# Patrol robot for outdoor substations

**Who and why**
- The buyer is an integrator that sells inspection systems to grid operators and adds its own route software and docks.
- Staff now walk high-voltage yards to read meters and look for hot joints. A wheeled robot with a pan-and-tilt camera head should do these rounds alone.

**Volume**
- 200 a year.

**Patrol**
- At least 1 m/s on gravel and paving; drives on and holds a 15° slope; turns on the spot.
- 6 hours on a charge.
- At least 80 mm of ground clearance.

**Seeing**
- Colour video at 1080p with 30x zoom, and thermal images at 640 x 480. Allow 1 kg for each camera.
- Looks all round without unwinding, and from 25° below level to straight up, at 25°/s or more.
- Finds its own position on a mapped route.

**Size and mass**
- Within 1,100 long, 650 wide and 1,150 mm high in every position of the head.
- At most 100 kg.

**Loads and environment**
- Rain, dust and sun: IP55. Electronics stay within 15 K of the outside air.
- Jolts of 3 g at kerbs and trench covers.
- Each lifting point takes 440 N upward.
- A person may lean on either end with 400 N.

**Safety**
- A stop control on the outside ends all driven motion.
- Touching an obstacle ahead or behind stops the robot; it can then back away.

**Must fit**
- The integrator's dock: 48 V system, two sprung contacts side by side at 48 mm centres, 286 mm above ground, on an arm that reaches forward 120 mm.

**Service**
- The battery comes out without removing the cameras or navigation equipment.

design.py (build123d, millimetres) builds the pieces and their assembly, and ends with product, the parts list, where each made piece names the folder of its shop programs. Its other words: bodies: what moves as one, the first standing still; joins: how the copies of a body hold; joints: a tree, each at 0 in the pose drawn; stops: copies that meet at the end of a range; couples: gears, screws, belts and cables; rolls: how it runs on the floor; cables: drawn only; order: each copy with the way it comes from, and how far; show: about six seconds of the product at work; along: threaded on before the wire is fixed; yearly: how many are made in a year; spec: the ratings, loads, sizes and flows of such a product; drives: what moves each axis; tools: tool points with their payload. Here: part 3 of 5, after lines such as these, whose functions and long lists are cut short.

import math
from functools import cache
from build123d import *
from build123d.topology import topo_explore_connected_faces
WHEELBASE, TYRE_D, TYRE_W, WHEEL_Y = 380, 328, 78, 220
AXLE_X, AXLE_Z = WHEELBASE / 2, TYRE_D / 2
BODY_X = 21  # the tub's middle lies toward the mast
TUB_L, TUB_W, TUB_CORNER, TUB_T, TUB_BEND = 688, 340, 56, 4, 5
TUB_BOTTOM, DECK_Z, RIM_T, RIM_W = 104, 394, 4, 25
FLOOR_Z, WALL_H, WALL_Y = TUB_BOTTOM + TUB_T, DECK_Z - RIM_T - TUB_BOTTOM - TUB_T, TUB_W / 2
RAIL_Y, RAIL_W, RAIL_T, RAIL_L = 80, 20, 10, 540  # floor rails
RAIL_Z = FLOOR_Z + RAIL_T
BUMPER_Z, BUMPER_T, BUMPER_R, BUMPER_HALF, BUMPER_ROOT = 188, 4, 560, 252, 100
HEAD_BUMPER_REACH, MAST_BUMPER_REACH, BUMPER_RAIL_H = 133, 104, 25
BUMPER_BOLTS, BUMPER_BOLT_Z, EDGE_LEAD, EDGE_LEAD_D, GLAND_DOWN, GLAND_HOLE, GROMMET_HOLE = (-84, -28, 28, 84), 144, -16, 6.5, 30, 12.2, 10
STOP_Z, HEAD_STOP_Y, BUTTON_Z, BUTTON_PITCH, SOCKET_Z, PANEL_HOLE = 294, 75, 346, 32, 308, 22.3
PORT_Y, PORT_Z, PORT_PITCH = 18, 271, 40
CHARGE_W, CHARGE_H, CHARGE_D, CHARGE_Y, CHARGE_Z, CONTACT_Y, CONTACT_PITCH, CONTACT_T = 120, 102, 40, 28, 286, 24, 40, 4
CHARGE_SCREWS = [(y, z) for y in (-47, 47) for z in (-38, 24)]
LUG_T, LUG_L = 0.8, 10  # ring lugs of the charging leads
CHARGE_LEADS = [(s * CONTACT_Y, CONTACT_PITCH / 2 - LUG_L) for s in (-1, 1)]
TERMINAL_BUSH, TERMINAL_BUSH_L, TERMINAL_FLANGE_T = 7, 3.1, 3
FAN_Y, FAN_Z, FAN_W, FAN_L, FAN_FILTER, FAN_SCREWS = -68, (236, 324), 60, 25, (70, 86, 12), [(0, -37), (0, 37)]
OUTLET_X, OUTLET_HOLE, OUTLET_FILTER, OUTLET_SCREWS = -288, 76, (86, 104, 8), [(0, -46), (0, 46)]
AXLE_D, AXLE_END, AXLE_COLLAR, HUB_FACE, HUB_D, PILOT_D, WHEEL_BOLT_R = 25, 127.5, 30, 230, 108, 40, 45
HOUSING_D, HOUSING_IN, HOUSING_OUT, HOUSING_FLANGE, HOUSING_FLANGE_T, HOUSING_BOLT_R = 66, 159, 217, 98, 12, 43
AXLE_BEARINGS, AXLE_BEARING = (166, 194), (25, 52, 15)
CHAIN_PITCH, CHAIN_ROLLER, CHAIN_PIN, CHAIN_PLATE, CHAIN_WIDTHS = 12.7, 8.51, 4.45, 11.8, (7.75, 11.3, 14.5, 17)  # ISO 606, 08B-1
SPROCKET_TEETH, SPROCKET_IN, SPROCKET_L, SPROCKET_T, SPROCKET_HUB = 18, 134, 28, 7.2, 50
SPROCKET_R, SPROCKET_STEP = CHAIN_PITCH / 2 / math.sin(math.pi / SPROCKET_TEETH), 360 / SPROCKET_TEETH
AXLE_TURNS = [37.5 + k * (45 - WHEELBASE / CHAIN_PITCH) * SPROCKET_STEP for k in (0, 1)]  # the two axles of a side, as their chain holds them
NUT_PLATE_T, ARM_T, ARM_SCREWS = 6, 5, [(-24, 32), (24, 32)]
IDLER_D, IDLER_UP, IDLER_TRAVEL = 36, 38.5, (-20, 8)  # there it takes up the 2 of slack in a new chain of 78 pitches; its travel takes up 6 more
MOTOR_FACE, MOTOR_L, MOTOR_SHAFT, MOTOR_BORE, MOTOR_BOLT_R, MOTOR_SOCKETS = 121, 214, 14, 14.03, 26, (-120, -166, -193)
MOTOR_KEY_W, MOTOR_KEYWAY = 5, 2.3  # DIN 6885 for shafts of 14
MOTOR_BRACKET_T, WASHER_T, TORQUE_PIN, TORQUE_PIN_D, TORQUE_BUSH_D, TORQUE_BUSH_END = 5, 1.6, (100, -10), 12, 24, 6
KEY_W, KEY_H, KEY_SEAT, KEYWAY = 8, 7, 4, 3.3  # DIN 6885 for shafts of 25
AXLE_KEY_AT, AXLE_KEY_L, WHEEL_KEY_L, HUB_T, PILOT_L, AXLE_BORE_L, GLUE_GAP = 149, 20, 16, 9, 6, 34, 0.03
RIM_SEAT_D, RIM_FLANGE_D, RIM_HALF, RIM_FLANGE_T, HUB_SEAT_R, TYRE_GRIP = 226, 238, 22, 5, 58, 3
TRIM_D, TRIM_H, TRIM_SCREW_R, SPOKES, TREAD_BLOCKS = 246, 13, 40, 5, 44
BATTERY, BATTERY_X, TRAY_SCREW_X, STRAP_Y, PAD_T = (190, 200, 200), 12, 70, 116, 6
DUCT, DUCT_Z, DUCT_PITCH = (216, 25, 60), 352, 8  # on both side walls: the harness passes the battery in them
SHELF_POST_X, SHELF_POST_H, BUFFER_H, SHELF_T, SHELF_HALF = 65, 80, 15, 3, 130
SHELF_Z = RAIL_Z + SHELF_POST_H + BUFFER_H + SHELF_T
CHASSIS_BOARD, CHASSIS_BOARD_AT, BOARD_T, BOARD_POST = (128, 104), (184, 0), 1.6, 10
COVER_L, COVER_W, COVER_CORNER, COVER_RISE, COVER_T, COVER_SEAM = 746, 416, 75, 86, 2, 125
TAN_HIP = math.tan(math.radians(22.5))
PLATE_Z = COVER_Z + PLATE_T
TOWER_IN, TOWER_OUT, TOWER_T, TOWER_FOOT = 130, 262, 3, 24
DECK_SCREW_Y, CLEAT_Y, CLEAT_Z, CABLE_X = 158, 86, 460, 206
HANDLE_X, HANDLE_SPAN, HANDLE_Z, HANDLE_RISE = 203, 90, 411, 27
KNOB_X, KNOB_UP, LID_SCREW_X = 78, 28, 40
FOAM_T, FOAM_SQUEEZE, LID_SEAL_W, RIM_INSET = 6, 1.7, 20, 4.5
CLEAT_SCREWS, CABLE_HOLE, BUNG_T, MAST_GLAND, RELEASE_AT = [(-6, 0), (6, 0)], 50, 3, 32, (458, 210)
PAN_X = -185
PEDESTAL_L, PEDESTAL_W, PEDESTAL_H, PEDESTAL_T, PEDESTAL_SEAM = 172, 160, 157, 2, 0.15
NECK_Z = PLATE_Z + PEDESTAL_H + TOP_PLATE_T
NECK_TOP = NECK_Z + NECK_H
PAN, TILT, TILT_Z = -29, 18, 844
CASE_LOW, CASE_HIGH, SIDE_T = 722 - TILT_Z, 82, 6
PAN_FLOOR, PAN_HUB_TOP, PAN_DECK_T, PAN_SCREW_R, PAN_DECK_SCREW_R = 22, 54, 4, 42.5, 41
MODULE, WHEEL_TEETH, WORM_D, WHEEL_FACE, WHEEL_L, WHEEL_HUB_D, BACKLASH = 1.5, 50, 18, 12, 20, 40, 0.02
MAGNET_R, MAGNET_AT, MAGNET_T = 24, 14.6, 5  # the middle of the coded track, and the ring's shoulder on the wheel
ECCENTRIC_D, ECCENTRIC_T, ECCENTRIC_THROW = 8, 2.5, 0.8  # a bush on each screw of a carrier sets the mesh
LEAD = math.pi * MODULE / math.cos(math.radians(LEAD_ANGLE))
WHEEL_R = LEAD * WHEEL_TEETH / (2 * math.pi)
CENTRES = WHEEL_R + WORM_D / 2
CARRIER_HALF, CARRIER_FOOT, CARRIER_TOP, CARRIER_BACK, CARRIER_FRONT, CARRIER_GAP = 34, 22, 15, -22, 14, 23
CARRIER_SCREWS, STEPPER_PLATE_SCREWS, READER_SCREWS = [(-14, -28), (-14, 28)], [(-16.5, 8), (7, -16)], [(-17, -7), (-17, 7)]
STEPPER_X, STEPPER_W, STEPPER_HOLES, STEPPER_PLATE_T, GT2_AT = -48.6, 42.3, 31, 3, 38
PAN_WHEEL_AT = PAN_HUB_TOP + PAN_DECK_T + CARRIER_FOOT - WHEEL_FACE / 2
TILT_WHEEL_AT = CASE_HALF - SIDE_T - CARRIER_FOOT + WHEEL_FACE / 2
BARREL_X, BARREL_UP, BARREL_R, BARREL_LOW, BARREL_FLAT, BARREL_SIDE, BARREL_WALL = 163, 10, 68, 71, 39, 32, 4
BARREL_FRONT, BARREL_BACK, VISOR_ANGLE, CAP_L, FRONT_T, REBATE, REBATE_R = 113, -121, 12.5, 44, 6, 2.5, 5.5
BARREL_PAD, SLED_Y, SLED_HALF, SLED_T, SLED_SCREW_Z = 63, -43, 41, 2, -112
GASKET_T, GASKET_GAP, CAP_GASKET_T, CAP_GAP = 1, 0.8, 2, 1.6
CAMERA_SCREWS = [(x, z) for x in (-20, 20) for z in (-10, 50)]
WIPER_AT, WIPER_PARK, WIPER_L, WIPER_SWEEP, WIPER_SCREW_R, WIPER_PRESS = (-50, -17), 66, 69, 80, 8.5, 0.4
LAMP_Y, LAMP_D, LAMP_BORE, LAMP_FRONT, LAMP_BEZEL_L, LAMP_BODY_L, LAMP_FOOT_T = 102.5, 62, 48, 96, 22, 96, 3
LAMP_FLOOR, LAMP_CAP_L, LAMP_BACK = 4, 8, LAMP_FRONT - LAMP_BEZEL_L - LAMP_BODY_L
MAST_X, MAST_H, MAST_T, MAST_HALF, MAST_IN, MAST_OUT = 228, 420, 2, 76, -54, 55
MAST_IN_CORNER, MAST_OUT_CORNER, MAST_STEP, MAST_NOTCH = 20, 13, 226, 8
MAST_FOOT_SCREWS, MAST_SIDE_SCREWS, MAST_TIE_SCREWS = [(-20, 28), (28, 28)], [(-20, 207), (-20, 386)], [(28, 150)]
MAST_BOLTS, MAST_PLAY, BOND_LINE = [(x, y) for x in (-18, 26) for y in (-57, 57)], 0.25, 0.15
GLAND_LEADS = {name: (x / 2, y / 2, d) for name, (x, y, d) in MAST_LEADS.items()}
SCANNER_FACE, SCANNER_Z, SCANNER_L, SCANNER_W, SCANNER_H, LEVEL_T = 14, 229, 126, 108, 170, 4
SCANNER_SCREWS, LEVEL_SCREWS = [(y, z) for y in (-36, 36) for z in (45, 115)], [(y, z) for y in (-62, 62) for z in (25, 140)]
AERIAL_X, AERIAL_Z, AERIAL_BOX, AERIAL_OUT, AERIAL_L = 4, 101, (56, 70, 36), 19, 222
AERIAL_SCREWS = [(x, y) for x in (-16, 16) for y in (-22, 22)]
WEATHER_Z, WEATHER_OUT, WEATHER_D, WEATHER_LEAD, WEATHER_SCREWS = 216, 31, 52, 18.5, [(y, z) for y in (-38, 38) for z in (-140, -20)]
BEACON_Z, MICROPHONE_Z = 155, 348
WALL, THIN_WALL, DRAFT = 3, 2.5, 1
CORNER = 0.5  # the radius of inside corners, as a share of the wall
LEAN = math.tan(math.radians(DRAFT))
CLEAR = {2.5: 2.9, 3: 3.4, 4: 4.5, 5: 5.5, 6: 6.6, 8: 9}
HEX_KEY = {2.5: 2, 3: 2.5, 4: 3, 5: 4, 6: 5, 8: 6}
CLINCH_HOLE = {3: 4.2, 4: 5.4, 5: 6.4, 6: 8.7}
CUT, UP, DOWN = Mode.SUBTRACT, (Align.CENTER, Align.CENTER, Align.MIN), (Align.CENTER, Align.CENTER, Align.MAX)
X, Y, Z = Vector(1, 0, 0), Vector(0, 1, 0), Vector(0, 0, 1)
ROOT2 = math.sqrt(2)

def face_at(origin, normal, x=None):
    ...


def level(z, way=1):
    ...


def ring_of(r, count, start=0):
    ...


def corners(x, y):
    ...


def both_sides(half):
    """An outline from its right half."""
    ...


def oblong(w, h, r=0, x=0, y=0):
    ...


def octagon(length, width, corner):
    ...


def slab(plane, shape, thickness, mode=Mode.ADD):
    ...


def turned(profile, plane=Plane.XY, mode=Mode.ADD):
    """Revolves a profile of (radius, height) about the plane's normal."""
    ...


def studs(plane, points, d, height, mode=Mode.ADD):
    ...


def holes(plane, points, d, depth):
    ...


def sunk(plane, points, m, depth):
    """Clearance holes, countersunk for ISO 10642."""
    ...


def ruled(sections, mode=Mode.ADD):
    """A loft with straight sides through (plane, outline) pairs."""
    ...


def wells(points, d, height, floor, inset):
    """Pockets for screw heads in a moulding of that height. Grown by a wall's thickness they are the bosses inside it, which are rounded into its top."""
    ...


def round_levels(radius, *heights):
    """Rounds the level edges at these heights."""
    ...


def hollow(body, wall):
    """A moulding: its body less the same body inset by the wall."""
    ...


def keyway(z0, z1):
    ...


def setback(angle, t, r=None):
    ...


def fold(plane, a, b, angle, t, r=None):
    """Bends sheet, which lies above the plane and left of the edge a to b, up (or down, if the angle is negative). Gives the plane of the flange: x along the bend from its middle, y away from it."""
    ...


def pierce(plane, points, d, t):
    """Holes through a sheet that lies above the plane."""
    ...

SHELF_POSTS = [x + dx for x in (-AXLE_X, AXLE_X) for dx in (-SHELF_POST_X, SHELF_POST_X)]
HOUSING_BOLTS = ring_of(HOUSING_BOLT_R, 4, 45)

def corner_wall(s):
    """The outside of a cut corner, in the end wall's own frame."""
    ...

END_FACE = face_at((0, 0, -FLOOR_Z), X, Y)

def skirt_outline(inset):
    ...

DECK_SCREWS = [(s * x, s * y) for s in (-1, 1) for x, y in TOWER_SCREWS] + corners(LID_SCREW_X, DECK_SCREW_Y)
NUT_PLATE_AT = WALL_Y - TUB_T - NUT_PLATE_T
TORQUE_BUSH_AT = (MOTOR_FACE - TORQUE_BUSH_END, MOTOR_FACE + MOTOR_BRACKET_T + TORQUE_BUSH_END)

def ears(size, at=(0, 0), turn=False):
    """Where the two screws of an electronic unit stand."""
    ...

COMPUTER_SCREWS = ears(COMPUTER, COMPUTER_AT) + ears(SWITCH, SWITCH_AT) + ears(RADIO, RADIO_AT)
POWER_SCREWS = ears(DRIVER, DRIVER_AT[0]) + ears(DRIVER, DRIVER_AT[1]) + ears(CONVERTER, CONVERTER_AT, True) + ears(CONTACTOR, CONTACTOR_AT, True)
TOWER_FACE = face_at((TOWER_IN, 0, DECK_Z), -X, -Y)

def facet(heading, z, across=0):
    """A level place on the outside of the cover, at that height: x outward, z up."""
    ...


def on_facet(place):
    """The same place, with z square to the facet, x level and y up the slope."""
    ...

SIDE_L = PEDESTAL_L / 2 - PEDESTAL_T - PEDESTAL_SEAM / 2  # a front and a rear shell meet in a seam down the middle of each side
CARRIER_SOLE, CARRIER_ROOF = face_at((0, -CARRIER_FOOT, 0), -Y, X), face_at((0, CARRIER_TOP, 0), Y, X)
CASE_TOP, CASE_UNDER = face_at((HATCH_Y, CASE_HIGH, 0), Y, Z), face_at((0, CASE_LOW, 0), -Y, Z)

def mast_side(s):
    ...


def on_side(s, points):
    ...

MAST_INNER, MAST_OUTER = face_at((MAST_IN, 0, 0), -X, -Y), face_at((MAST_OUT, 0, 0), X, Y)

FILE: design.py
def make_mast_front():
    t, back = MAST_T, setback(45, MAST_T)
    half, tall, outer = MAST_HALF - MAST_OUT_CORNER - back, MAST_STEP - 2 * t, face_at((MAST_OUT, 0, 0), -X, -Y)
    high, wall, wing = tall - 3, MAST_STEP - t - 0.2, MAST_OUT_CORNER * ROOT2 - back - t * TAN_HIP
    with BuildPart() as front:
        slab(outer, oblong(2 * half, tall, y=tall / 2), t)
        for s in (1, -1):
            slab(fold(outer, *[(s * half, 0), (s * half, high)][::s], 45, t),
                 [(s * high / 2, 0), (s * high / 2, wing), (s * (high / 2 - wall), wing), (s * (high / 2 - wall), 1), (-s * high / 2, 1), (-s * high / 2, 0)], t)
        step = fold(outer, (half - 3, tall), (3 - half, tall), 90, t)
        slab(step, both_sides([(half - 3, 0), (half - 3, 0.5), (half + 5, 0.5), (MAST_HALF, MAST_OUT_CORNER - 2 * t), (MAST_HALF, MAST_OUT - SCANNER_FACE - 2 * t - BOND_LINE, 2)]), t)
        for y in (-40, 40):  # drains
            slab(outer, oblong(10, 6, 2, y), t, CUT)
        holes(MAST_OUTER, [(0, BEACON_Z)], PANEL_HOLE, t)
    return front.part


MAST_NUTS_IN, SCANNER_NUTS_IN = (MAST_T + gap + TOWER_T for gap in (MAST_PLAY, BOND_LINE))


def make_mast_foot():
    t, y = TOWER_T, MAST_HALF - MAST_NUTS_IN - TOWER_T
    with BuildPart() as foot:
        slab(Plane.XY, oblong(70, 2 * y, x=4), t)
        for s in (1, -1):
            slab(fold(Plane.XY, (4 + s * 35, s * y), (4 - s * 35, s * y), 90, t), both_sides([(35, 0), (35, 34, 4)]), t)
            holes(mast_side(s), on_side(s, MAST_FOOT_SCREWS), CLINCH_HOLE[5], MAST_NUTS_IN)
        pierce(Plane.XY, MAST_BOLTS, CLEAR[5], t)
        pierce(Plane.XY, [(0, 0)], 46, t)
    return foot.part


SCANNER_BACK = face_at((SCANNER_FACE, 0, SCANNER_Z), X, Y)


def make_scanner_bracket():
    """Closes the upper half of the mast, bedded in sealant all round."""
    t, y = TOWER_T, MAST_HALF - SCANNER_NUTS_IN - TOWER_T
    low, high = MAST_SIDE_SCREWS[0][1] - 14, MAST_H - MAST_T - 0.5
    web = face_at((SCANNER_FACE, 0, (low + high) / 2), -X, -Y)
    with BuildPart() as bracket:
        slab(web, oblong(2 * y, high - low), t)
        for s in (1, -1):
            h = (high - low) / 2
            slab(fold(web, (s * y, -s * h), (s * y, s * h), 90, t), both_sides([(h, 0), (h - 6, 36, 8)]), t)
        for s in (1, -1):
            holes(mast_side(s), on_side(s, MAST_SIDE_SCREWS), CLINCH_HOLE[5], SCANNER_NUTS_IN)
        holes(SCANNER_BACK, LEVEL_SCREWS, CLINCH_HOLE[5], t)
        holes(SCANNER_BACK, [(0, 24)], 36, t)
    return bracket.part


def make_levelling_plate():
    with BuildPart() as plate:
        slab(Plane.XY, oblong(142, SCANNER_H - 10, 4, y=SCANNER_H / 2 - 5), LEVEL_T)
        for x, y in LEVEL_SCREWS:
            slab(Plane.XY, oblong(CLEAR[5], CLEAR[5] + 4, CLEAR[5] / 2, x, y), LEVEL_T, CUT)
        sunk(level(0, -1), [(x, -y) for x, y in SCANNER_SCREWS], 5, LEVEL_T)
        pierce(Plane.XY, [(0, 24)], 36, LEVEL_T)
    return plate.part


AERIAL_SEAT = face_at((0, AERIAL_BOX[1] / 2 - LEAN * AERIAL_OUT, AERIAL_OUT), (0, 1, LEAN), X)
WEATHER_SEAT = face_at((0, LEAN * WEATHER_OUT, WEATHER_OUT), (0, 1, -LEAN), X)


def aerial_box_body(inset):
    """y up, z outward from the mast."""
    w, h, depth = AERIAL_BOX

    def section(z, narrower):
        d = inset + LEAN * z
        return level(z), oblong(w - 2 * d - narrower, h - 2 * d, 4 - d + inset / 4)
    shoulder, top = depth - 6 - 0.4 * inset, depth - inset
    with BuildPart() as body:
        ruled([section(0, 0), section(shoulder, 0), section(top, 10 - inset)])
        if inset == THIN_WALL:
            round_levels(CORNER * THIN_WALL, shoulder, top)
        wells(AERIAL_SCREWS, 6.2, depth, THIN_WALL, inset)
    return body.part


def make_aerial_box():
    with BuildPart() as box:
        hollow(aerial_box_body, THIN_WALL)
        pierce(Plane.XY, AERIAL_SCREWS, CLEAR[3], THIN_WALL)
        holes(AERIAL_SEAT, [(0, 0)], 12.2, THIN_WALL + 0.1)
    return box.part


def weather_hood_body(inset):
    """y up from the sensor's top, z outward from the mast."""
    with BuildPart() as body:
        ruled([(level(z), oblong(w - 2.2 * inset, 25 - 2 * (inset + LEAN * z), 0 if inset == WALL else 4 - inset, y=12.5))
               for z, w in ((0, 104), (12 - inset / 4, 103.6), (60 - inset / 2, 52), (66 - inset, 36))])
        if inset == WALL:
            fillet([e for e in body.edges() if e.center().Z > 1], CORNER * WALL)
    return body.part


def weather_moulding():
    slab(Plane.XY, oblong(96, 154, 4, y=-75), WALL)
    hollow(weather_hood_body, WALL)
    foot = [(1, 0), (-WALL, 0), (-WALL, WALL), (LEAN * WALL, WALL, CORNER * WALL), (2 * LEAN * WALL, 2 * WALL), (1, 2 * WALL)]  # rounds the hood into the plate
    slab(face_at((-47, 0, 0), X, Y), foot, 94)
    pierce(Plane.XY, WEATHER_SCREWS, CLEAR[4], WALL)


def make_weather_bracket():
    with BuildPart() as bracket:
        weather_moulding()
        pierce(WEATHER_SEAT, [(0, 0)], 12.2, WALL + 0.1)
    return bracket.part

# ======== Standard parts
def hexagon(af):
    return ring_of(af / math.sqrt(3), 6)


@cache
def screw(standard, m, length):
    r, tip = m / 2, [(0, -length), (m / 2 - 0.1 * m, -length), (m / 2, 0.1 * m - length)]
    head = {2.5: 4.5, 3: 5.5, 4: 7, 5: 8.5, 6: 10}.get(m, 2 * m) / 2
    shape, top = {
        "ISO4762": ([(r, 0), (head, 0), (head, m, 0.1 * m), (0, m)], m),
        "ISO7380": ([(r, 0), (0.95 * m, 0), (0.95 * m, 0.1 * m), (0.72 * m, 0.42 * m, 0.4 * m), (0.38 * m, 0.55 * m), (0, 0.55 * m)], 0.55 * m),
        "ISO10642": ([(r, -0.62 * m), (1.12 * m, 0), (0, 0)], 0),
        "ISO4026": ([(r, 0), (0, 0)], 0),
        "ISO4017": ([(r, 0), (0, 0)], None)}[standard]
    with BuildPart() as part:
        turned(tip + shape)
        if top is None:
            slab(Plane.XY, hexagon(13), 5.3)
        else:
            key = HEX_KEY[m] if standard == "ISO4762" else 0.5 * m if standard == "ISO4026" else 0.62 * m
            slab(level(top - 0.4 * m), hexagon(key), m, CUT)
    return part.part


@cache
def nut(m, af, h):
    with BuildPart() as part:
        slab(Plane.XY, hexagon(af), h)
        pierce(Plane.XY, [(0, 0)], m, h)
    return part.part


@cache
def revolved(*profile):
    with BuildPart() as part:
        turned(list(profile))
    return part.part


def tube(bore, d, z0, z1):
    return revolved((bore / 2, z0), (d / 2, z0), (d / 2, z1), (bore / 2, z1))


@cache
def lock_nut(m, af, body, h):
    with BuildPart() as part:
        slab(Plane.XY, hexagon(af), body)
        studs(Plane.XY, [(0, 0)], af - 0.5, h)
        pierce(Plane.XY, [(0, 0)], m, h)
    return part.part


def make_cable_lug():
    """A ring lug, its barrel bent up."""
    with BuildPart() as lug:
        slab(Plane.XY, [(-4, -4, 4), (4, -4, 4), (4, LUG_L + 3, 3), (-4, LUG_L + 3, 3)], LUG_T)
        studs(Plane.XY, [(0, LUG_L)], 5.6, 9)
        pierce(Plane.XY, [(0, 0)], 4.3, LUG_T)
    return lug.part


def make_rim_seal():
    with BuildPart() as strip:
        slab(Plane.XY, skirt_outline(RIM_INSET), FOAM_T)
        slab(Plane.XY, skirt_outline(RIM_INSET + FOAM_T), FOAM_T, CUT)
        fillet(strip.edges().group_by(Axis.Z)[-1], FOAM_T / 2 - 0.2)
    return strip.part


def clinch_nut(m):
    d, h = {3: (6.3, 1.5), 4: (7.9, 2), 5: (8.7, 2), 6: (11, 4)}[m]
    return revolved((m / 2, -0.9), (CLINCH_HOLE[m] / 2, -0.9), (CLINCH_HOLE[m] / 2, 0), (d / 2, 0), (d / 2, h), (m / 2, h))


def make_cable_gland():
    """Drawn shut, as its seal is on the cable."""
    with BuildPart() as gland:
        turned([(0, -8), (6, -8), (6, 5.5), (8.35, 5.5), (8.35, 17), (6, 22), (0, 22)])
        slab(Plane.XY, hexagon(15), 3.5)
    return gland.part


def make_mast_gland():
    """Drawn shut, as its seal is on the leads."""
    r, middle = MAST_GLAND / 2, Plane.XY.shift_origin((BODY_X + CABLE_X - MAST_X, 0, 0))
    with BuildPart() as gland:
        turned([(0, -15), (r - 0.7, -15), (r, -14.3), (r, 9.4), (17.3, 9.4), (17.3, 27, 6), (13, 35), (0, 35)], middle)
        for z, h in ((0, 8.4), (9.4, 13)):
            slab(middle.offset(z), hexagon(36), h)
        for x, y, d in GLAND_LEADS.values():
            pierce(level(-15), [(x, y)], d, 50)
    return gland.part


def make_eccentric():
    """z = 0 lies on the plate, and the screw passes at the origin."""
    with BuildPart() as bush:
        slab(Plane.XY, [(x, y + ECCENTRIC_THROW) for x, y in hexagon(11)], ECCENTRIC_T)
        studs(level(0.5 - PAN_DECK_T), [(0, ECCENTRIC_THROW)], ECCENTRIC_D - 0.05, PAN_DECK_T - 0.5)
        holes(level(ECCENTRIC_T), [(0, 0)], 5.05, ECCENTRIC_T + PAN_DECK_T)
    return bush.part


def inner_ring(bore, d, w):
    return tube(bore, bore + 0.32 * (d - bore), 0, w)


def outer_ring(bore, d, w):
    a, b, r = (bore + 0.32 * (d - bore)) / 2 + 0.03, (d - 0.28 * (d - bore)) / 2, d / 2
    return revolved((a, 0.3), (b, 0.3), (b, 0), (r, 0), (r, w), (b, w), (b, w - 0.3), (a, w - 0.3))


def lip_seal(shaft, d, w):
    r, h = shaft / 2, (d - shaft) / 2
    return revolved(*[(r + a * h, b * w) for a, b in ((0.93, 0), (1, 0.1), (1, 0.9), (0.93, 1), (0.74, 1), (0.72, 0.28))],
                    *[(r + a * w, b * w) for a, b in ((0.3, 0.28), (0.3, 0.95), (0.23, 0.95), (0, 0.75), (0, 0.68), (0.2, 0.28), (0.22, 0))])


@cache
def circlip(groove, band, t):
    """Sprung into its groove; a negative band makes it a ring for a bore."""
    r = groove / 2
    with BuildPart() as ring:
        turned([(r, 0), (r + band, 0), (r + band, t), (r, t)])
        slab(Plane.XY, oblong(0.16 * groove, groove, y=-groove / 2), t, CUT)
        pierce(Plane.XY, ring_of(r + band / 2, 1, -106) + ring_of(r + band / 2, 1, -74), 1.6, t)
    return ring.part


@cache
def key(length):
    """z = 0 is the floor of its seat."""
    with BuildPart() as part:
        slab(Plane.XY, oblong(length, KEY_W, KEY_W / 2), KEY_H)
    return part.part


def o_ring(bore, cord):
    with BuildPart() as ring:
        Torus((bore + cord) / 2, cord / 2)
    return ring.part


# pitch: land inside the pitch line, back outside it, tooth depth, half a tooth's width at its tip and at its root
BELT_FORMS = {2: (0.254, 0.376, 0.7, 0.25, 0.62)}


def belt(pitch, wheels, width):
    """wheels: x, y and pitch radius, clockwise round the loop."""
    land, back, depth, tip, root = BELT_FORMS[pitch]
    pairs = list(zip(wheels, wheels[1:] + wheels[:1]))
    normals = [math.atan2(b[1] - a[1], b[0] - a[0]) + math.acos((a[2] - b[2]) / math.dist(a[:2], b[:2])) for a, b in pairs]

    def beside(wheel, angle, h):
        return Vector(wheel[0] + (wheel[2] + h) * math.cos(angle), wheel[1] + (wheel[2] + h) * math.sin(angle))

    def stretches(a, b, arrives, leaves):
        """Round one wheel, then on to the next: the length of each, and its spot at a share f of it, h outside the pitch line."""
        wrap = (arrives - leaves) % math.tau
        return [(a[2] * wrap, lambda f, h: beside(a, arrives - f * wrap, h)),
                ((beside(b, leaves, 0) - beside(a, leaves, 0)).length, lambda f, h: beside(a, leaves, h) * (1 - f) + beside(b, leaves, h) * f)]

    route = [stretch for k, pair in enumerate(pairs) for stretch in stretches(*pair, normals[k - 1], normals[k])]
    length = sum(run for run, _ in route)

    def spot(s, h):
        for run, along in route:
            if s <= run:
                return along(s / run, h)
            s -= run

    teeth = round(length / pitch)
    inside = [spot((k + 0.5) * length / teeth + u, h) for k in range(teeth) for u, h in ((-root, -land), (-tip, -land - depth), (tip, -land - depth), (root, -land))]
    smooth = [Edge.make_line(along(0, back), along(1, back)) if k % 2 else Edge.make_three_point_arc(*[along(f, back) for f in (0, 0.5, 1)]) for k, (_, along) in enumerate(route)]
    with BuildPart() as loop:
        slab(level(-width / 2), Face(Wire(smooth), [Wire.make_polygon(inside)]), width)
    return loop.part


def make_stepper_belt():
    return belt(2, [(0, 0, 20 / math.pi), (-STEPPER_X, 0, 40 / math.pi)], 6)


def pulley_teeth(pitch, teeth, z0, width, flange_t):
    land, _, depth, tip, root = BELT_FORMS[pitch]
    r = teeth * pitch / (2 * math.pi) - land
    with BuildSketch() as face:
        Circle(r)
        with PolarLocations(r, teeth):
            Polygon((0.2, -root - 0.1), (0.2, root + 0.1), (-depth - 0.1, tip + 0.1), (-depth - 0.1, -tip - 0.1), align=None, mode=CUT)
    slab(level(z0 + flange_t), face.sketch, width)
    for z in (z0, z0 + flange_t + width):
        studs(level(z), [(0, 0)], 2 * r + 1.5 + 0.7 * pitch, flange_t)


def make_sprocket():
    """z as along its axle. A roller's seat lies over the keyway."""
    tip, seat, top = SPROCKET_R + 2.6, CHAIN_ROLLER / 2 + 0.05, SPROCKET_IN + SPROCKET_T
    with BuildPart() as sprocket:
        turned([(AXLE_D / 2, SPROCKET_IN), (tip - 6, SPROCKET_IN), (tip, SPROCKET_IN + 1.6), (tip, top - 1.6), (tip - 6, top), (SPROCKET_HUB / 2, top), (SPROCKET_HUB / 2, SPROCKET_IN + SPROCKET_L), (AXLE_D / 2, SPROCKET_IN + SPROCKET_L)])
        with BuildSketch(level(SPROCKET_IN)):
            with PolarLocations(SPROCKET_R, SPROCKET_TEETH):
                Circle(seat)
                Polygon((-1.9, -3.85), (3.2, -6.3), (3.2, 6.3), (-1.9, 3.85), align=None)
        extrude(amount=SPROCKET_T, mode=CUT)
        keyway(SPROCKET_IN, SPROCKET_IN + SPROCKET_L)
    return sprocket.part


def chain_pins():
    """Clockwise round the loop, from the motor's axle; the idler presses the two middle rollers of the upper run down."""
    wraps = [[Vector(x, 0) + Vector(SPROCKET_R, 0).rotate(Axis.Z, turn + (start - k) * SPROCKET_STEP) for k in range(11)] for x, turn, start in zip((0, WHEELBASE), AXLE_TURNS, (12, -12))]
    middle, sag = (wraps[0][-1].X + wraps[1][0].X) / 2, IDLER_UP - math.sqrt((IDLER_D + CHAIN_ROLLER) ** 2 - CHAIN_PITCH ** 2) / 2
    turns = [*wraps[0], *[Vector(middle + s * CHAIN_PITCH / 2, sag) for s in (-1, 1)], *wraps[1]]
    return [a + (b - a) * k / links for a, b in zip(turns, turns[1:] + turns[:1]) for links in [round((b - a).length / CHAIN_PITCH)] for k in range(links)]


def make_drive_chain():
    pins, (inside, inner, outer, overall) = chain_pins(), CHAIN_WIDTHS
    links = [Location((a + b) / 2, (0, 0, math.degrees(math.atan2((b - a).Y, (b - a).X)))) for a, b in zip(pins, pins[1:] + pins[:1])]
    with BuildPart() as chain:
        for places, near, far, high in ((links[1::2], inside, inner, CHAIN_PLATE), (links[::2], inner, outer, CHAIN_PLATE - 1)):
            with BuildSketch(level(-far / 2), level(near / 2)):
                with Locations(*places):
                    SlotCenterToCenter(CHAIN_PITCH, high)
            extrude(amount=(far - near) / 2)
        for d, width in ((CHAIN_ROLLER, inside), (CHAIN_PIN, overall)):
            studs(level(-width / 2), [(p.X, p.Y) for p in pins], d, width)
    return chain.part


def make_idler_roller():
    """Its ridge runs on the chain's rollers, between the plates; z from the arm."""
    middle, ridge, flank = NUT_PLATE_AT - ARM_T - SPROCKET_IN - SPROCKET_T / 2, IDLER_D / 2, IDLER_D / 2 - 4
    return revolved((6.03, 8.55), (flank, 8.55), *[(r, middle + s * SPROCKET_T / 2) for r, s in ((flank, -1), (ridge, -1), (ridge, 1), (flank, 1))], (flank, 25.95), (6.03, 25.95))


def make_torque_bush():
    (z0, z1), bore, waist, top = TORQUE_BUSH_AT, TORQUE_PIN_D / 2, TORQUE_BUSH_D / 2, MOTOR_FACE + MOTOR_BRACKET_T
    return revolved((bore, z0), (waist + 2, z0), (waist + 2, MOTOR_FACE), (waist, MOTOR_FACE), (waist, top), (waist + 1.5, top), (waist - 1, z1), (bore, z1))


def small_pulley(teeth, bore, hub):
    with BuildPart() as pulley:
        pulley_teeth(2, teeth, 7, 7, 1)
        Cylinder(hub / 2, 7, align=UP)
        pierce(Plane.XY, [(0, 0)], bore, 16)
        holes(face_at((0, hub / 2, 3.5), Y), [(0, 0)], 4, hub / 2)
    return pulley.part


def make_tyre():
    """Its bore is drawn as sold, smaller than the rim that it is stretched over."""
    seat, r, w, inside = RIM_SEAT_D / 2 - TYRE_GRIP, TYRE_D / 2, TYRE_W / 2, RIM_HALF - RIM_FLANGE_T
    lip, trim = RIM_FLANGE_D / 2 + 0.2, TRIM_D / 2 + 0.8
    half = [(seat, inside), (lip, inside), (lip, RIM_HALF - 0.5), (trim, RIM_HALF - 0.5), (trim + 0.5, w - 5, 3), (139, w + 0.6, 40), (r - 5, w - 5.5, 9), (r - 1.4, 17), (r - 5, 16.5), (r - 5, 14), (r - 1, 13.5), (r, 1.5), (r - 4, 1.2)]
    with BuildPart() as tyre:
        turned([*half, *[(p[0], -p[1], *p[2:]) for p in reversed(half)]])
        with BuildPart(mode=CUT):
            for s, start in ((1, 0), (-1, 180 / TREAD_BLOCKS)):
                with PolarLocations(r, TREAD_BLOCKS, start):
                    with Locations(Location((-1, 0, s * 28), (0, s * -14, 0))):
                        Box(12, 5, 25)
                with PolarLocations(r, TREAD_BLOCKS, start + 180 / TREAD_BLOCKS):
                    with Locations(Location((0, 0, s * 7.5), (s * 30, 0, 0))):
                        Box(7, 3, 15.6)
    return tyre.part

def make_gearmotor():
    """Planetary gearbox, servo motor, brake and encoder; z = 0 is the gearbox's face."""
    with BuildPart() as case:
        turned([(0, -62), (30, -62), (30, 0), (20, 0), (20, 3), (0, 3)])
        for z0, z1, w, corner in ((-84, -62, 60, 4), (-158, -84, 59, 9), (-188, -158, 60, 6), (-MOTOR_L, -188, 54, 12)):
            slab(level(z0), octagon(w, w, corner), z1 - z0)
        studs(face_at((-26, 0, 0), -X, Z), [(z, 0) for z in MOTOR_SOCKETS], 16, 16)  # phases, brake, encoder
        holes(level(3), [(0, 0)], 17.1, 40)
        holes(level(-7), [(0, 0)], 20.1, 30)
        holes(Plane.XY, ring_of(MOTOR_BOLT_R, 4, 45), 5, 10)
    return case.part


def make_gearmotor_shaft():
    with BuildPart() as shaft:
        turned([(0, -36.95), (10, -36.95), (10, -7.05), (8.5, -7.05), (8.5, 4), (MOTOR_SHAFT / 2, 4), (MOTOR_SHAFT / 2, 34.5), (MOTOR_SHAFT / 2 - 0.5, 35), (0, 35)])
        slab(face_at((-4, 0, 21), -X, Z), oblong(25, MOTOR_KEY_W, MOTOR_KEY_W / 2), MOTOR_KEY_W)
    return shaft.part


def make_stepper():
    with BuildPart() as case:
        slab(level(-40), octagon(STEPPER_W, STEPPER_W, 4), 9)
        slab(level(-31), octagon(STEPPER_W - 0.6, STEPPER_W - 0.6, 6), 23)
        slab(level(-8), octagon(STEPPER_W, STEPPER_W, 4), 8)
        Cylinder(11, 2, align=UP)
        slab(level(-39), oblong(14, 6, y=STEPPER_W / 2 + 2), 8)
        holes(level(2), [(0, 0)], 5.06, 38)
        holes(level(-9), [(0, 0)], 22.4, 22)
        holes(Plane.XY, corners(STEPPER_HOLES / 2, STEPPER_HOLES / 2), 3, 4.5)
    return case.part


def make_angle_reader():
    """Its chip hangs 0.4 over the track of the magnet ring; z = 0 lies on the carrier."""
    with BuildPart() as reader:
        slab(Plane.XY, oblong(48, 22, 2, x=2), BOARD_T)
        slab(level(0, -1), oblong(5, 6, x=CENTRES - MAGNET_R), 1)
        slab(level(BOARD_T), oblong(7, 12, x=-4), 5)
        pierce(Plane.XY, READER_SCREWS, 3.2, BOARD_T)
    return reader.part


def make_slip_ring():
    with BuildPart() as capsule:
        turned([(0, -24), (6.25, -24), (6.25, 0), (12.3, 0), (12.3, 2), (3.55, 2), (3.55, -16), (0, -16)])
        pierce(Plane.XY, [(0, -9.5), (0, 9.5)], CLEAR[2.5], 2)
    return capsule.part


def make_wiper_motor():
    with BuildPart() as case:
        turned([(0, -54), (10.8, -54), (10.8, -22), (11, -22), (11, 0), (6, 0), (6, 2), (2.03, 2), (2.03, -10), (0, -10)])
        holes(Plane.XY, ring_of(WIPER_SCREW_R, 4), 2.5, 4)
    return case.part


def make_wiper_shaft():
    with BuildPart() as shaft:
        turned([(0, -9.9), (2, -9.9), (2, 12), (0, 12)])
        slab(level(4), oblong(2, 4, x=2.5), 8, CUT)
    return shaft.part


def make_wiper_blade():
    with BuildPart() as blade:
        slab(face_at((16, 0, 0), X, Y), both_sides([(0.3, -WIPER_PRESS), (1.3, 2.5), (1.3, 4)]), WIPER_L - 19)
    return blade.part


def camera(width, high, back, lens_at, lens_d):
    base = SLED_Y + SLED_T
    slab(level(-22), oblong(52, 6, y=base + 3), 84)
    slab(level(back), oblong(width, high - base - 4, 4, y=(high + base + 4) / 2), lens_at - back)
    turned([(0, lens_at), (lens_d / 2, lens_at), (lens_d / 2, 101), (lens_d / 2 - 3, 101), (lens_d / 2 - 5, 96), (lens_d / 4, 98.5, 20), (0, 99)])
    slab(level(back - 6), oblong(16, 12, y=8), 6)
    holes(face_at((0, base, 0), -Y, X), CAMERA_SCREWS, 3, 6)


def make_zoom_camera():
    with BuildPart() as block:
        camera(56, 30, -40, 66, 60)
    return block.part


def make_thermal_camera():
    with BuildPart() as core:
        camera(46, 23, -5, 48, 46)
    return core.part


def make_led_module():
    with BuildPart() as module:
        Cylinder(23, BOARD_T, align=UP)
        with Locations(*[(x, y, BOARD_T) for x, y in ring_of(13, 3, 75)]):
            Cone(4, 9, 10.5, align=UP)
    return module.part


def electronic_unit(size, sockets, fins=0):
    """A closed case with two ears and keyed sockets on top."""
    length, width, height = size
    with BuildPart() as unit:
        slab(Plane.XY, oblong(length, width, 3), height)
        slab(Plane.XY, oblong(length + 24, 20, 4), 3)
        pierce(Plane.XY, ears(size), CLEAR[4], 3)
        for k in range(fins):
            slab(level(height - 8), oblong(length - 60, 4, y=(k - (fins - 1) / 2) * 9, x=-30), 8, CUT)
        for x, y in sockets:
            slab(level(height), [(x - 6, y - 5), (x + 6, y - 5), (x + 6, y + 3), (x + 4, y + 5), (x - 6, y + 5)], SOCKET_H)
    return unit.part


SOCKET_H = 5
SOCKETS = {"Computer": [(50, y) for y in (-48, -16, 16, 48)], "Switch": [(k * 18, 0) for k in range(-3, 4)], "Radio": [(-45, 0), (15, 0), (45, 0)], "Driver": [(-38, -18), (-38, 18), (38, 0), (0, 0)],
           "Converter": [(-26, 0), (26, 0)], "Contactor": [(-11, -10), (11, -10), (-11, 10), (11, 10)], "Battery": [(70, -64), (70, -32), (70, 32), (70, 64), (70, 0)]}


def make_battery():
    with BuildPart() as pack:
        slab(Plane.XY, oblong(*BATTERY[:2], 8), BATTERY[2])
        for x, y in SOCKETS["Battery"]:
            slab(level(BATTERY[2]), oblong(24, 16, 2, x, y), SOCKET_H)
        for x in (-44, 32):  # a handle each side of the strap
            slab(face_at((x, 0, BATTERY[2]), X, Y), [(68, 0), (68, 44, 18), (-68, 44, 18), (-68, 0), (-58, 0), (-58, 34, 8), (58, 34, 8), (58, 0)], 12)
    return pack.part


def make_duct():
    """y = 0 lies on the wall."""
    length, deep, high = DUCT
    with BuildPart() as duct:
        for inset, mode in ((0, Mode.ADD), (1.2, CUT)):
            slab(face_at((-length / 2, -deep / 2, 0), X, Y), oblong(deep - 2 * inset, high - 2 * inset, 2 - inset), length, mode)
    return duct.part


def air_filter(size, screws):
    """Louvres that shed rain, over a filter mat; z = 0 lies on the wall."""
    width, height, deep = size
    slab(Plane.XY, oblong(width, height, 5), deep)
    for k in range(-3, 4):
        slab(face_at((6 - width / 2, 8 * k, deep), X, Y), [(-3, 0), (-3, 1), (3, 1), (3, -5)], width - 12, CUT)
    holes(level(deep), screws, CLEAR[4], deep)


def make_filter_fan():
    with BuildPart() as fan:
        air_filter(FAN_FILTER, FAN_SCREWS)
        slab(level(-FAN_L), oblong(FAN_W, FAN_W, 4), FAN_L)
        pierce(level(-FAN_L), [(0, 0)], FAN_W - 3, FAN_L)
        studs(level(-FAN_L), [(0, 0)], 26, FAN_L)
        with Locations(*[Rot(0, 0, 360 * k / 7) * Location((19, 0, -FAN_L / 2), (40, 0, 0)) for k in range(7)]):
            Box(16, 16, 1.2)
        for r in (17.5, 23):  # finger guard
            turned(oblong(1.4, 1.4, x=r, y=0.9 - FAN_L))
        for size in ((FAN_W - 1, 2), (2, FAN_W - 1)):
            slab(level(-FAN_L), oblong(*size), 2)
    return fan.part


def make_outlet_filter():
    with BuildPart() as outlet:
        air_filter(OUTLET_FILTER, OUTLET_SCREWS)
    return outlet.part


def standoff(height):
    with BuildPart() as post:
        slab(Plane.XY, hexagon(8), height)
        studs(level(-8), [(0, 0)], 4, 8)
        holes(level(height), [(0, 0)], 4, 12)
    return post.part


def make_handle():
    """A bow of oval section, with a tapped foot at each end."""
    x, rise = HANDLE_SPAN / 2, HANDLE_RISE
    with BuildPart() as handle:
        with BuildLine(Plane.XZ) as bow:
            FilletPolyline((-x - 10, -10), (-x + 18, rise), (x - 18, rise), (x + 10, -10), radius=30)
        with BuildSketch(Plane(bow.line @ 0, x_dir=Y, z_dir=bow.line % 0)):
            RectangleRounded(15, 10, 4.5)
        sweep()
        split(bisect_by=Plane.XY, keep=Keep.TOP)
        studs(Plane.XY, [(-x, 0), (x, 0)], 12, 7.5)
        studs(Plane.XY, [(-x, 0), (x, 0)], 5, 6.5, CUT)
    return handle.part


def make_star_knob():
    with BuildPart() as knob:
        turned([(0, -10), (2.4, -10), (3, -9.4), (3, 0), (8, 0), (8, 8), (0, 8)])
        with BuildSketch(level(7)) as star:
            Circle(20)
            with PolarLocations(26, 5, 54):
                Circle(11, mode=CUT)
            fillet(star.vertices(), 3)
        extrude(amount=9)
        fillet(knob.edges().group_by(Axis.Z)[-1], 2)
    return knob.part


def panel_part(head, neck, length):
    """A head, as a profile from the panel's face outward, on a threaded neck."""
    return revolved((0, -length), (neck / 2, -length), (neck / 2, 0), *head)


def sonar(bezel, neck):
    return panel_part([(bezel / 2, 0), (bezel / 2, 1.2), (bezel / 2 - 1, 2), (bezel / 2 - 4.5, 2), (bezel / 2 - 4.5, 0.8), (0, 0.8)], neck, 16)


def make_service_socket():
    with BuildPart() as socket:
        slab(Plane.XY, oblong(36, 52, 2), 2)
        studs(level(-26), [(0, 0)], 23.6, 26)
        slab(level(-6), oblong(13, 10, y=3), 8, CUT)
        pierce(Plane.XY, [(0, s * PORT_PITCH / 2) for s in (1, -1)], CLEAR[3], 2)
    return socket.part


def make_aerial():
    """A whip with two loading coils."""
    with BuildPart() as aerial:
        turned([(0, -14), (6, -14), (6, 0), (10, 0), (10, 11, 2), (6, 11), (3, 32), (1.5, 34), (1.5, AERIAL_L - 12), (3.5, AERIAL_L - 11), (3.5, AERIAL_L, 2), (0, AERIAL_L)])
        for start in (42, 124):
            with Locations(*[Location((0, 0, start + 7 * k), (14, 0, 0)) for k in range(5)]):
                Cylinder(4.5, 2.4)
    return aerial.part


def make_weather_sensor():
    """Hangs by its gland; a stack of louvres shades the probe."""
    r = WEATHER_D / 2
    louvres = [p for k in range(14) for p in ((r - 3, -2 - 8.4 * k), (r, -7 - 8.4 * k), (r, -8.5 - 8.4 * k), (r - 3, -8.5 - 8.4 * k))]
    return revolved((0, 8), (6, 8), (6, 0), (r - 3, 0), *louvres, (r - 3, -120), (r + 0.5, -120), (r + 0.5, -137), (r - 8, -137), (r - 8, -172, 2), (0, -172))


SCANNER_AXIS = SCANNER_L - SCANNER_W / 2


def scanner_plan(inset, back=0):
    r = SCANNER_W / 2 - inset
    return [(back, -r), (SCANNER_AXIS + r, -r, r), (SCANNER_AXIS + r, r, r), (back, r)]


def make_scanner():
    """x outward from its back, z up from its underside."""
    low, high, side = 72, SCANNER_H - 4, face_at((0, SCANNER_W, 0), -Y, X)
    with BuildPart() as case:
        slab(Plane.XY, scanner_plan(0), SCANNER_H + 8)
        fillet([e for e in case.edges().group_by(Axis.Z)[-1] if e.center().X > 1], 5)
        slab(side, [(22, low, 34), (200, low), (200, high), (22, high, 34)], 2 * SCANNER_W, CUT)
        holes(face_at((0, 0, 0), -X, Y), [(y, -z) for y, z in SCANNER_SCREWS], 5, 10)
        studs(face_at((0, 0, 24), -X, Y), [(-8, 0), (8, 0)], 12, 14)  # M12 plugs
    return case.part


def make_scanner_optics():
    low, high, side = 72, SCANNER_H - 4, face_at((0, SCANNER_W, 0), -Y, X)
    with BuildPart() as hood:
        slab(level(low), scanner_plan(1.5), high - low)
        slab(side, [(22, low, 34), (200, low), (200, high), (22, high, 34)], 2 * SCANNER_W, Mode.INTERSECT)
        slab(side, [(36, low + 17, 24), (200, low + 17), (200, high - 17), (36, high - 17, 24)], 2 * SCANNER_W, CUT)
        with Locations((SCANNER_AXIS, 0, low + 17)):
            Cone(38, 27, high - low - 34, align=UP)
    return hood.part


# ======== Where every copy stands
def spots(place, points, flip=False):
    """Places on a plane or in a frame; flipped, z points the other way."""
    place = place.location if isinstance(place, Plane) else place
    return [place * Pos(*p) * Rot(180 * flip, 0, 0) for p in points]


def each(frames, *places):
    return [frame * (p.location if isinstance(p, Plane) else p) for frame in frames for p in places]


def lift(z):
    return Pos(0, 0, z)


def pattern(frames, points, z=0, flip=False):
    return [p for frame in frames for p in spots(frame * lift(z), points, flip)]


HERE, FLIP = Location(), Rot(180, 0, 0)
HALF_TURNS = [Rot(0, 0, 180), HERE]  # the head end, then the mast end
ENDS = [Pos(BODY_X, 0, 0) * turn for turn in HALF_TURNS]
WALLS = each(ENDS, Pos(TUB_L / 2, 0, FLOOR_Z))
BUMPERS = each(ENDS, Pos(TUB_L / 2, 0, BUMPER_Z))
BUMPER_ARCS = [b * Pos(reach - BUMPER_R, 0, 0) for b, reach in zip(BUMPERS, (HEAD_BUMPER_REACH, MAST_BUMPER_REACH))]
END_FACES = each(WALLS, END_FACE)
NEAR_CORNER, FAR_CORNER = each(WALLS[1:], corner_wall(-1), corner_wall(1))
STOP_BUTTONS = [NEAR_CORNER * Pos(0, STOP_Z), END_FACES[0] * Pos(-HEAD_STOP_Y, STOP_Z)]  # mast end, head end
CHARGE = END_FACES[1] * Pos(CHARGE_Y, CHARGE_Z, 0)
SIDES = each([HERE, Rot(0, 0, 180)], face_at((0, 0, AXLE_Z), -Y, X))  # left, right
CORNERS = each(SIDES, Pos(-AXLE_X, 0, 0), Pos(AXLE_X, 0, 0))  # left front, left rear, right rear, right front
AXLES = [c * Rot(0, 0, turn) for c, turn in zip(CORNERS, AXLE_TURNS * 2)]
MOTORS = each(CORNERS[::2], lift(MOTOR_FACE))
WHEELS = each(AXLES, lift(WHEEL_Y))
ARM_AT, TORQUE_PINS = NUT_PLATE_AT - ARM_T, each(CORNERS[::2], Pos(*TORQUE_PIN))
FANS, OUTLET = spots(END_FACES[1], [(FAN_Y, z) for z in FAN_Z]), Pos(BODY_X + OUTLET_X, 0, TUB_BOTTOM) * FLIP
TRAY, SHELVES = Pos(BATTERY_X, 0, RAIL_Z), lift(SHELF_Z)
POSTS = [(x, y) for x in SHELF_POSTS for y in (-RAIL_Y, RAIL_Y)]
LID_SIDES = [Pos(BODY_X, 0, 0) * turn for turn in HALF_TURNS]
KNOBS = each(LID_SIDES, *[on_facet(facet(90, DECK_Z + (KNOB_UP + COVER_T) / ROOT2, x)) for x in (-KNOB_X, KNOB_X)])
TOWER_FACES = each(ENDS, TOWER_FACE)
HANDLE_BRACKETS = each(ENDS, Pos(HANDLE_X, 0, 0) * Rot(0, 0, 180), Pos(HANDLE_X, 0, 0))
CLEATS = each(ENDS, *[face_at((TOWER_IN, y, CLEAT_Z), -X, -Y) for y in (-CLEAT_Y, CLEAT_Y)])
PEDESTAL, NECK, SPINDLE = Pos(PAN_X, 0, PLATE_Z), Pos(PAN_X, 0, NECK_Z), Pos(PAN_X, 0, NECK_TOP)
FRONT_HALF, REAR_HALF = ([PEDESTAL * Pos(s * (SIDE_L + PEDESTAL_SEAM) / 2, 0, 0)] for s in (-1, 1))
PANNED = SPINDLE * Rot(0, 0, PAN)
HEAD = PANNED * lift(TILT_Z - NECK_TOP)
CASE = HEAD * face_at((0, 0, 0), X, Y).location
CASE_SIDES = [CASE, CASE * FLIP]  # z toward the drive side, and toward the idle side
TILTED = HEAD * Rot(-TILT, 0, 0)
SHAFT = TILTED * face_at((0, 0, 0), X, -Y).location
BARRELS = [TILTED * face_at((s * BARREL_X, 0, BARREL_UP), -Y, X).location for s in (-1, 1)]  # zoom, thermal
FRONTS = each(BARRELS, lift(BARREL_FRONT))
BARREL_WALLS = [b * face_at((s * BARREL_R, -BARREL_UP, 0), X * s, Z).location for b, s in zip(BARRELS, (1, -1))]
HUBS = each(BARREL_WALLS, lift(BARREL_PAD - BARREL_R) * FLIP)
SLEDS = each(BARRELS, face_at((0, SLED_Y, 0), Y, -X))
CAPS = each(BARRELS, lift(BARREL_BACK - CAP_GAP))
WIPER = FRONTS[0] * Pos(*WIPER_AT)
LAMP, LAMP_FOOT = BARRELS[0] * Pos(0, LAMP_Y, LAMP_BACK), BARRELS[0] * face_at((0, BARREL_R, 0), Y, Z).location
PAN_DECK = PANNED * lift(PAN_HUB_TOP)
WORM_SETS = [PANNED * face_at((0, CENTRES, PAN_WHEEL_AT + WHEEL_FACE / 2), -X, -Y).location, HEAD * face_at((TILT_WHEEL_AT - WHEEL_FACE / 2, CENTRES, 0), -Z, -Y).location]
WORM_WHEELS = [SPINDLE * lift(PAN_WHEEL_AT), SHAFT * lift(TILT_WHEEL_AT) * FLIP]
STEPPERS = each(WORM_SETS, Pos(STEPPER_X, 0, CARRIER_HALF))
READERS = each(WORM_SETS, CARRIER_ROOF)
ECCENTRICS = [p for s, t in zip(WORM_SETS, (PAN_DECK_T, SIDE_T)) for p in spots(s * CARRIER_SOLE.offset(t).location, CARRIER_SCREWS)]
HATCH = CASE * CASE_TOP.location
HEAD_PCB = HATCH * lift(-BOARD_POST) * Rot(0, 180, 0)
CHASSIS_PCB = SHELVES * Pos(*CHASSIS_BOARD_AT, BOARD_POST - SHELF_T)
MAST = Pos(MAST_X, 0, PLATE_Z)
MAST_SIDES = each([MAST], mast_side(-1), mast_side(1))
AERIAL_BOXES = [side * Pos(-s * AERIAL_X, AERIAL_Z, 0) for side, s in zip(MAST_SIDES, (-1, 1))]
AERIALS = each(AERIAL_BOXES, AERIAL_SEAT)
WEATHER = MAST * MAST_INNER.location * Pos(0, WEATHER_Z, 0)
WEATHER_TOP = WEATHER * WEATHER_SEAT.location
MAST_SCREWS = [p for points in (MAST_SIDE_SCREWS, MAST_FOOT_SCREWS) for side, s in zip(MAST_SIDES, (-1, 1)) for p in spots(side, on_side(s, points))]
TIE_SCREWS = [p for side, s in zip(MAST_SIDES, (-1, 1)) for p in spots(side, on_side(s, MAST_TIE_SCREWS))]
TERMINALS, CONTACT_FEET = (pattern([CHARGE], [(s * CONTACT_Y, up * CONTACT_PITCH / 2) for s in (-1, 1)], CHARGE_D - WALL, True) for up in (1, -1))
LUGS = each(TERMINALS, lift(TERMINAL_BUSH_L + TERMINAL_FLANGE_T - WALL))
LEVELLER, SCANNER = MAST * SCANNER_BACK.location, MAST * Pos(SCANNER_FACE + LEVEL_T, 0, SCANNER_Z)


def meshed(worm_set, wheel):
    """The worm, turned so that its groove takes the wheel's nearest tooth."""
    teeth = [(worm_set.inverse() * wheel * Pos(x, y, WHEEL_FACE / 2)).position for x, y in ring_of(WHEEL_R, WHEEL_TEETH)]
    return worm_set * Rot(0, 0, -360 * min(teeth, key=lambda p: p.X).Z / LEAD)


def seat(place, z):
    return place * face_at((AXLE_D / 2 - KEY_SEAT, 0, z), X, Z).location


PLACES = {
    "Tub pan": [Pos(BODY_X, 0, TUB_BOTTOM)], "Head end wall": WALLS[:1], "Mast end wall": WALLS[1:], "Tub rim": [Pos(BODY_X, 0, DECK_Z - RIM_T)],
    "Deck nut": pattern(ENDS[1:], DECK_SCREWS, DECK_Z - RIM_T, True), "Rim seal": [Pos(BODY_X, 0, DECK_Z)],
    "Floor rail": [Pos(0, y, FLOOR_Z) for y in (-RAIL_Y, RAIL_Y)],
    "Head bumper": BUMPERS[:1], "Mast bumper": BUMPERS[1:], "Bumper rail": BUMPER_ARCS, "Safety edge": BUMPER_ARCS,
    "Bumper nut": pattern(END_FACES, [(y, BUMPER_BOLT_Z) for y in BUMPER_BOLTS], -TUB_T, True),
    "Bumper screw": pattern(END_FACES, [(y, BUMPER_BOLT_Z) for y in BUMPER_BOLTS], BUMPER_T),
    "Cable gland": pattern(END_FACES, [(0, BUMPER_Z - GLAND_DOWN)]), "Gland nut": pattern(END_FACES, [(0, BUMPER_Z - GLAND_DOWN)], -TUB_T, True), "Grommet": pattern([CHARGE], CHARGE_LEADS),
    "Charge box": [CHARGE], "Charge contact": pattern([CHARGE], [(-CONTACT_Y, 0), (CONTACT_Y, 0)], CHARGE_D),
    "Terminal screw": each(TERMINALS, lift(-WALL - CONTACT_T) * FLIP), "Terminal bush": each(TERMINALS, lift(-WALL)), "Cable lug": LUGS,
    "Contact screw": each(CONTACT_FEET, lift(-WALL - CONTACT_T) * FLIP), "Contact nut": each(LUGS, lift(LUG_T)) + CONTACT_FEET,
    "Charge box screw": pattern([CHARGE], CHARGE_SCREWS, WALL),
    "Stop button": STOP_BUTTONS, "Stop button head": STOP_BUTTONS,
    "Push button": spots(NEAR_CORNER, [(s * BUTTON_PITCH / 2, BUTTON_Z) for s in (-1, 1)]), "Charging socket": [FAR_CORNER * Pos(0, SOCKET_Z)],
    "Panel nut M22": [NEAR_CORNER * Pos(0, STOP_Z, -TUB_T) * FLIP, FAR_CORNER * Pos(0, SOCKET_Z, -TUB_T) * FLIP, MAST * MAST_OUTER.location * Pos(0, BEACON_Z, -MAST_T) * FLIP, STOP_BUTTONS[1] * lift(-TUB_T) * FLIP],
    "Panel nut M16": pattern([NEAR_CORNER], [(s * BUTTON_PITCH / 2, BUTTON_Z) for s in (-1, 1)], -TUB_T, True),
    "Service socket": [END_FACES[0] * Pos(-PORT_Y, PORT_Z)], "Socket screw": pattern(END_FACES[:1], [(-PORT_Y, PORT_Z + s * PORT_PITCH / 2) for s in (-1, 1)], 2),
    "Filter fan": FANS, "Fan screw": pattern(FANS, FAN_SCREWS, FAN_FILTER[2]), "Outlet filter": [OUTLET], "Outlet screw": pattern([OUTLET], OUTLET_SCREWS, OUTLET_FILTER[2]),
    "Cable duct": each(each([Pos(BATTERY_X, 0, DUCT_Z)], *HALF_TURNS), Pos(0, WALL_Y - TUB_T, 0)),

    "Nut plate": each(SIDES, lift(NUT_PLATE_AT)), "Torque pin": TORQUE_PINS, "Axle housing": CORNERS, "Housing O-ring": each(CORNERS, lift(WALL_Y + 0.5)),
    "Housing screw": pattern(CORNERS, HOUSING_BOLTS, NUT_PLATE_AT, True),
    "Axle bearing outer": each(CORNERS, *map(lift, AXLE_BEARINGS)), "Axle bearing inner": each(AXLES, *map(lift, AXLE_BEARINGS)),
    "Axle spacer": each(CORNERS, lift(AXLE_BEARINGS[0] + AXLE_BEARING[2])), "Housing circlip": each(CORNERS, lift(AXLE_BEARINGS[0] - 2)), "Axle seal": each(CORNERS, lift(HOUSING_OUT) * FLIP),
    "Axle": AXLES, "Axle flange": AXLES, "Axle sleeve": each(AXLES, lift(AXLE_BEARINGS[0] + AXLE_BEARING[2])), "Sprocket collar": each(AXLES, lift(SPROCKET_IN + SPROCKET_L)),
    "Axle key": [seat(a, AXLE_KEY_AT) for a in AXLES], "Sprocket": AXLES, "Axle circlip": each(AXLES, lift(SPROCKET_IN - 1.2) * Rot(0, 0, -90)),
    "Drive chain": each(CORNERS[::2], lift(SPROCKET_IN + SPROCKET_T / 2)), "Tensioner arm": each(SIDES, lift(ARM_AT)), "Tensioner screw": pattern(SIDES, ARM_SCREWS, ARM_AT, True),
    "Idler stud": pattern(SIDES, [(0, IDLER_UP)], ARM_AT, True), "Idler roller": pattern(SIDES, [(0, IDLER_UP)], ARM_AT, True), "Idler screw": pattern(SIDES, [(0, IDLER_UP)], ARM_AT + ARM_T),
    "Motor bracket": MOTORS, "Gearmotor": MOTORS, "Gearmotor shaft": each(AXLES[::2], lift(MOTOR_FACE)), "Gearbox screw": pattern(MOTORS, ring_of(MOTOR_BOLT_R, 4, 45), MOTOR_BRACKET_T),
    "Torque bush": TORQUE_PINS, "Bracket washer": each(TORQUE_PINS, lift(TORQUE_BUSH_AT[0]) * FLIP), "Bracket screw": each(TORQUE_PINS, lift(TORQUE_BUSH_AT[0] - WASHER_T) * FLIP),
    "Wheel rim": WHEELS, "Tyre": WHEELS, "Wheel trim": each(WHEELS, lift(RIM_HALF)),
    "Wheel bolt": pattern(WHEELS, ring_of(WHEEL_BOLT_R, SPOKES), RIM_HALF), "Trim screw": pattern(WHEELS, ring_of(TRIM_SCREW_R, SPOKES, 180 / SPOKES), RIM_HALF + 3),

    "Battery tray": [TRAY], "Tray screw": pattern([TRAY], corners(TRAY_SCREW_X, RAIL_Y), SHELF_T), "Strap nut": pattern([TRAY], [(0, -STRAP_Y), (0, STRAP_Y)], 0, True),
    "Battery": [TRAY * lift(SHELF_T)], "Battery pad": [TRAY * lift(SHELF_T + BATTERY[2])], "Battery strap": [TRAY * lift(SHELF_T)],
    "Strap screw": pattern([TRAY], [(0, -STRAP_Y), (0, STRAP_Y)], SHELF_T + COVER_T),
    "Shelf post": spots(lift(RAIL_Z), POSTS), "Shelf buffer": spots(lift(RAIL_Z + SHELF_POST_H), POSTS), "Shelf screw": spots(SHELVES, POSTS),
    "Computer shelf": [SHELVES * lift(-SHELF_T)], "Power shelf": [SHELVES * lift(-SHELF_T)], "Unit screw": pattern([SHELVES], COMPUTER_SCREWS + POWER_SCREWS, 3),
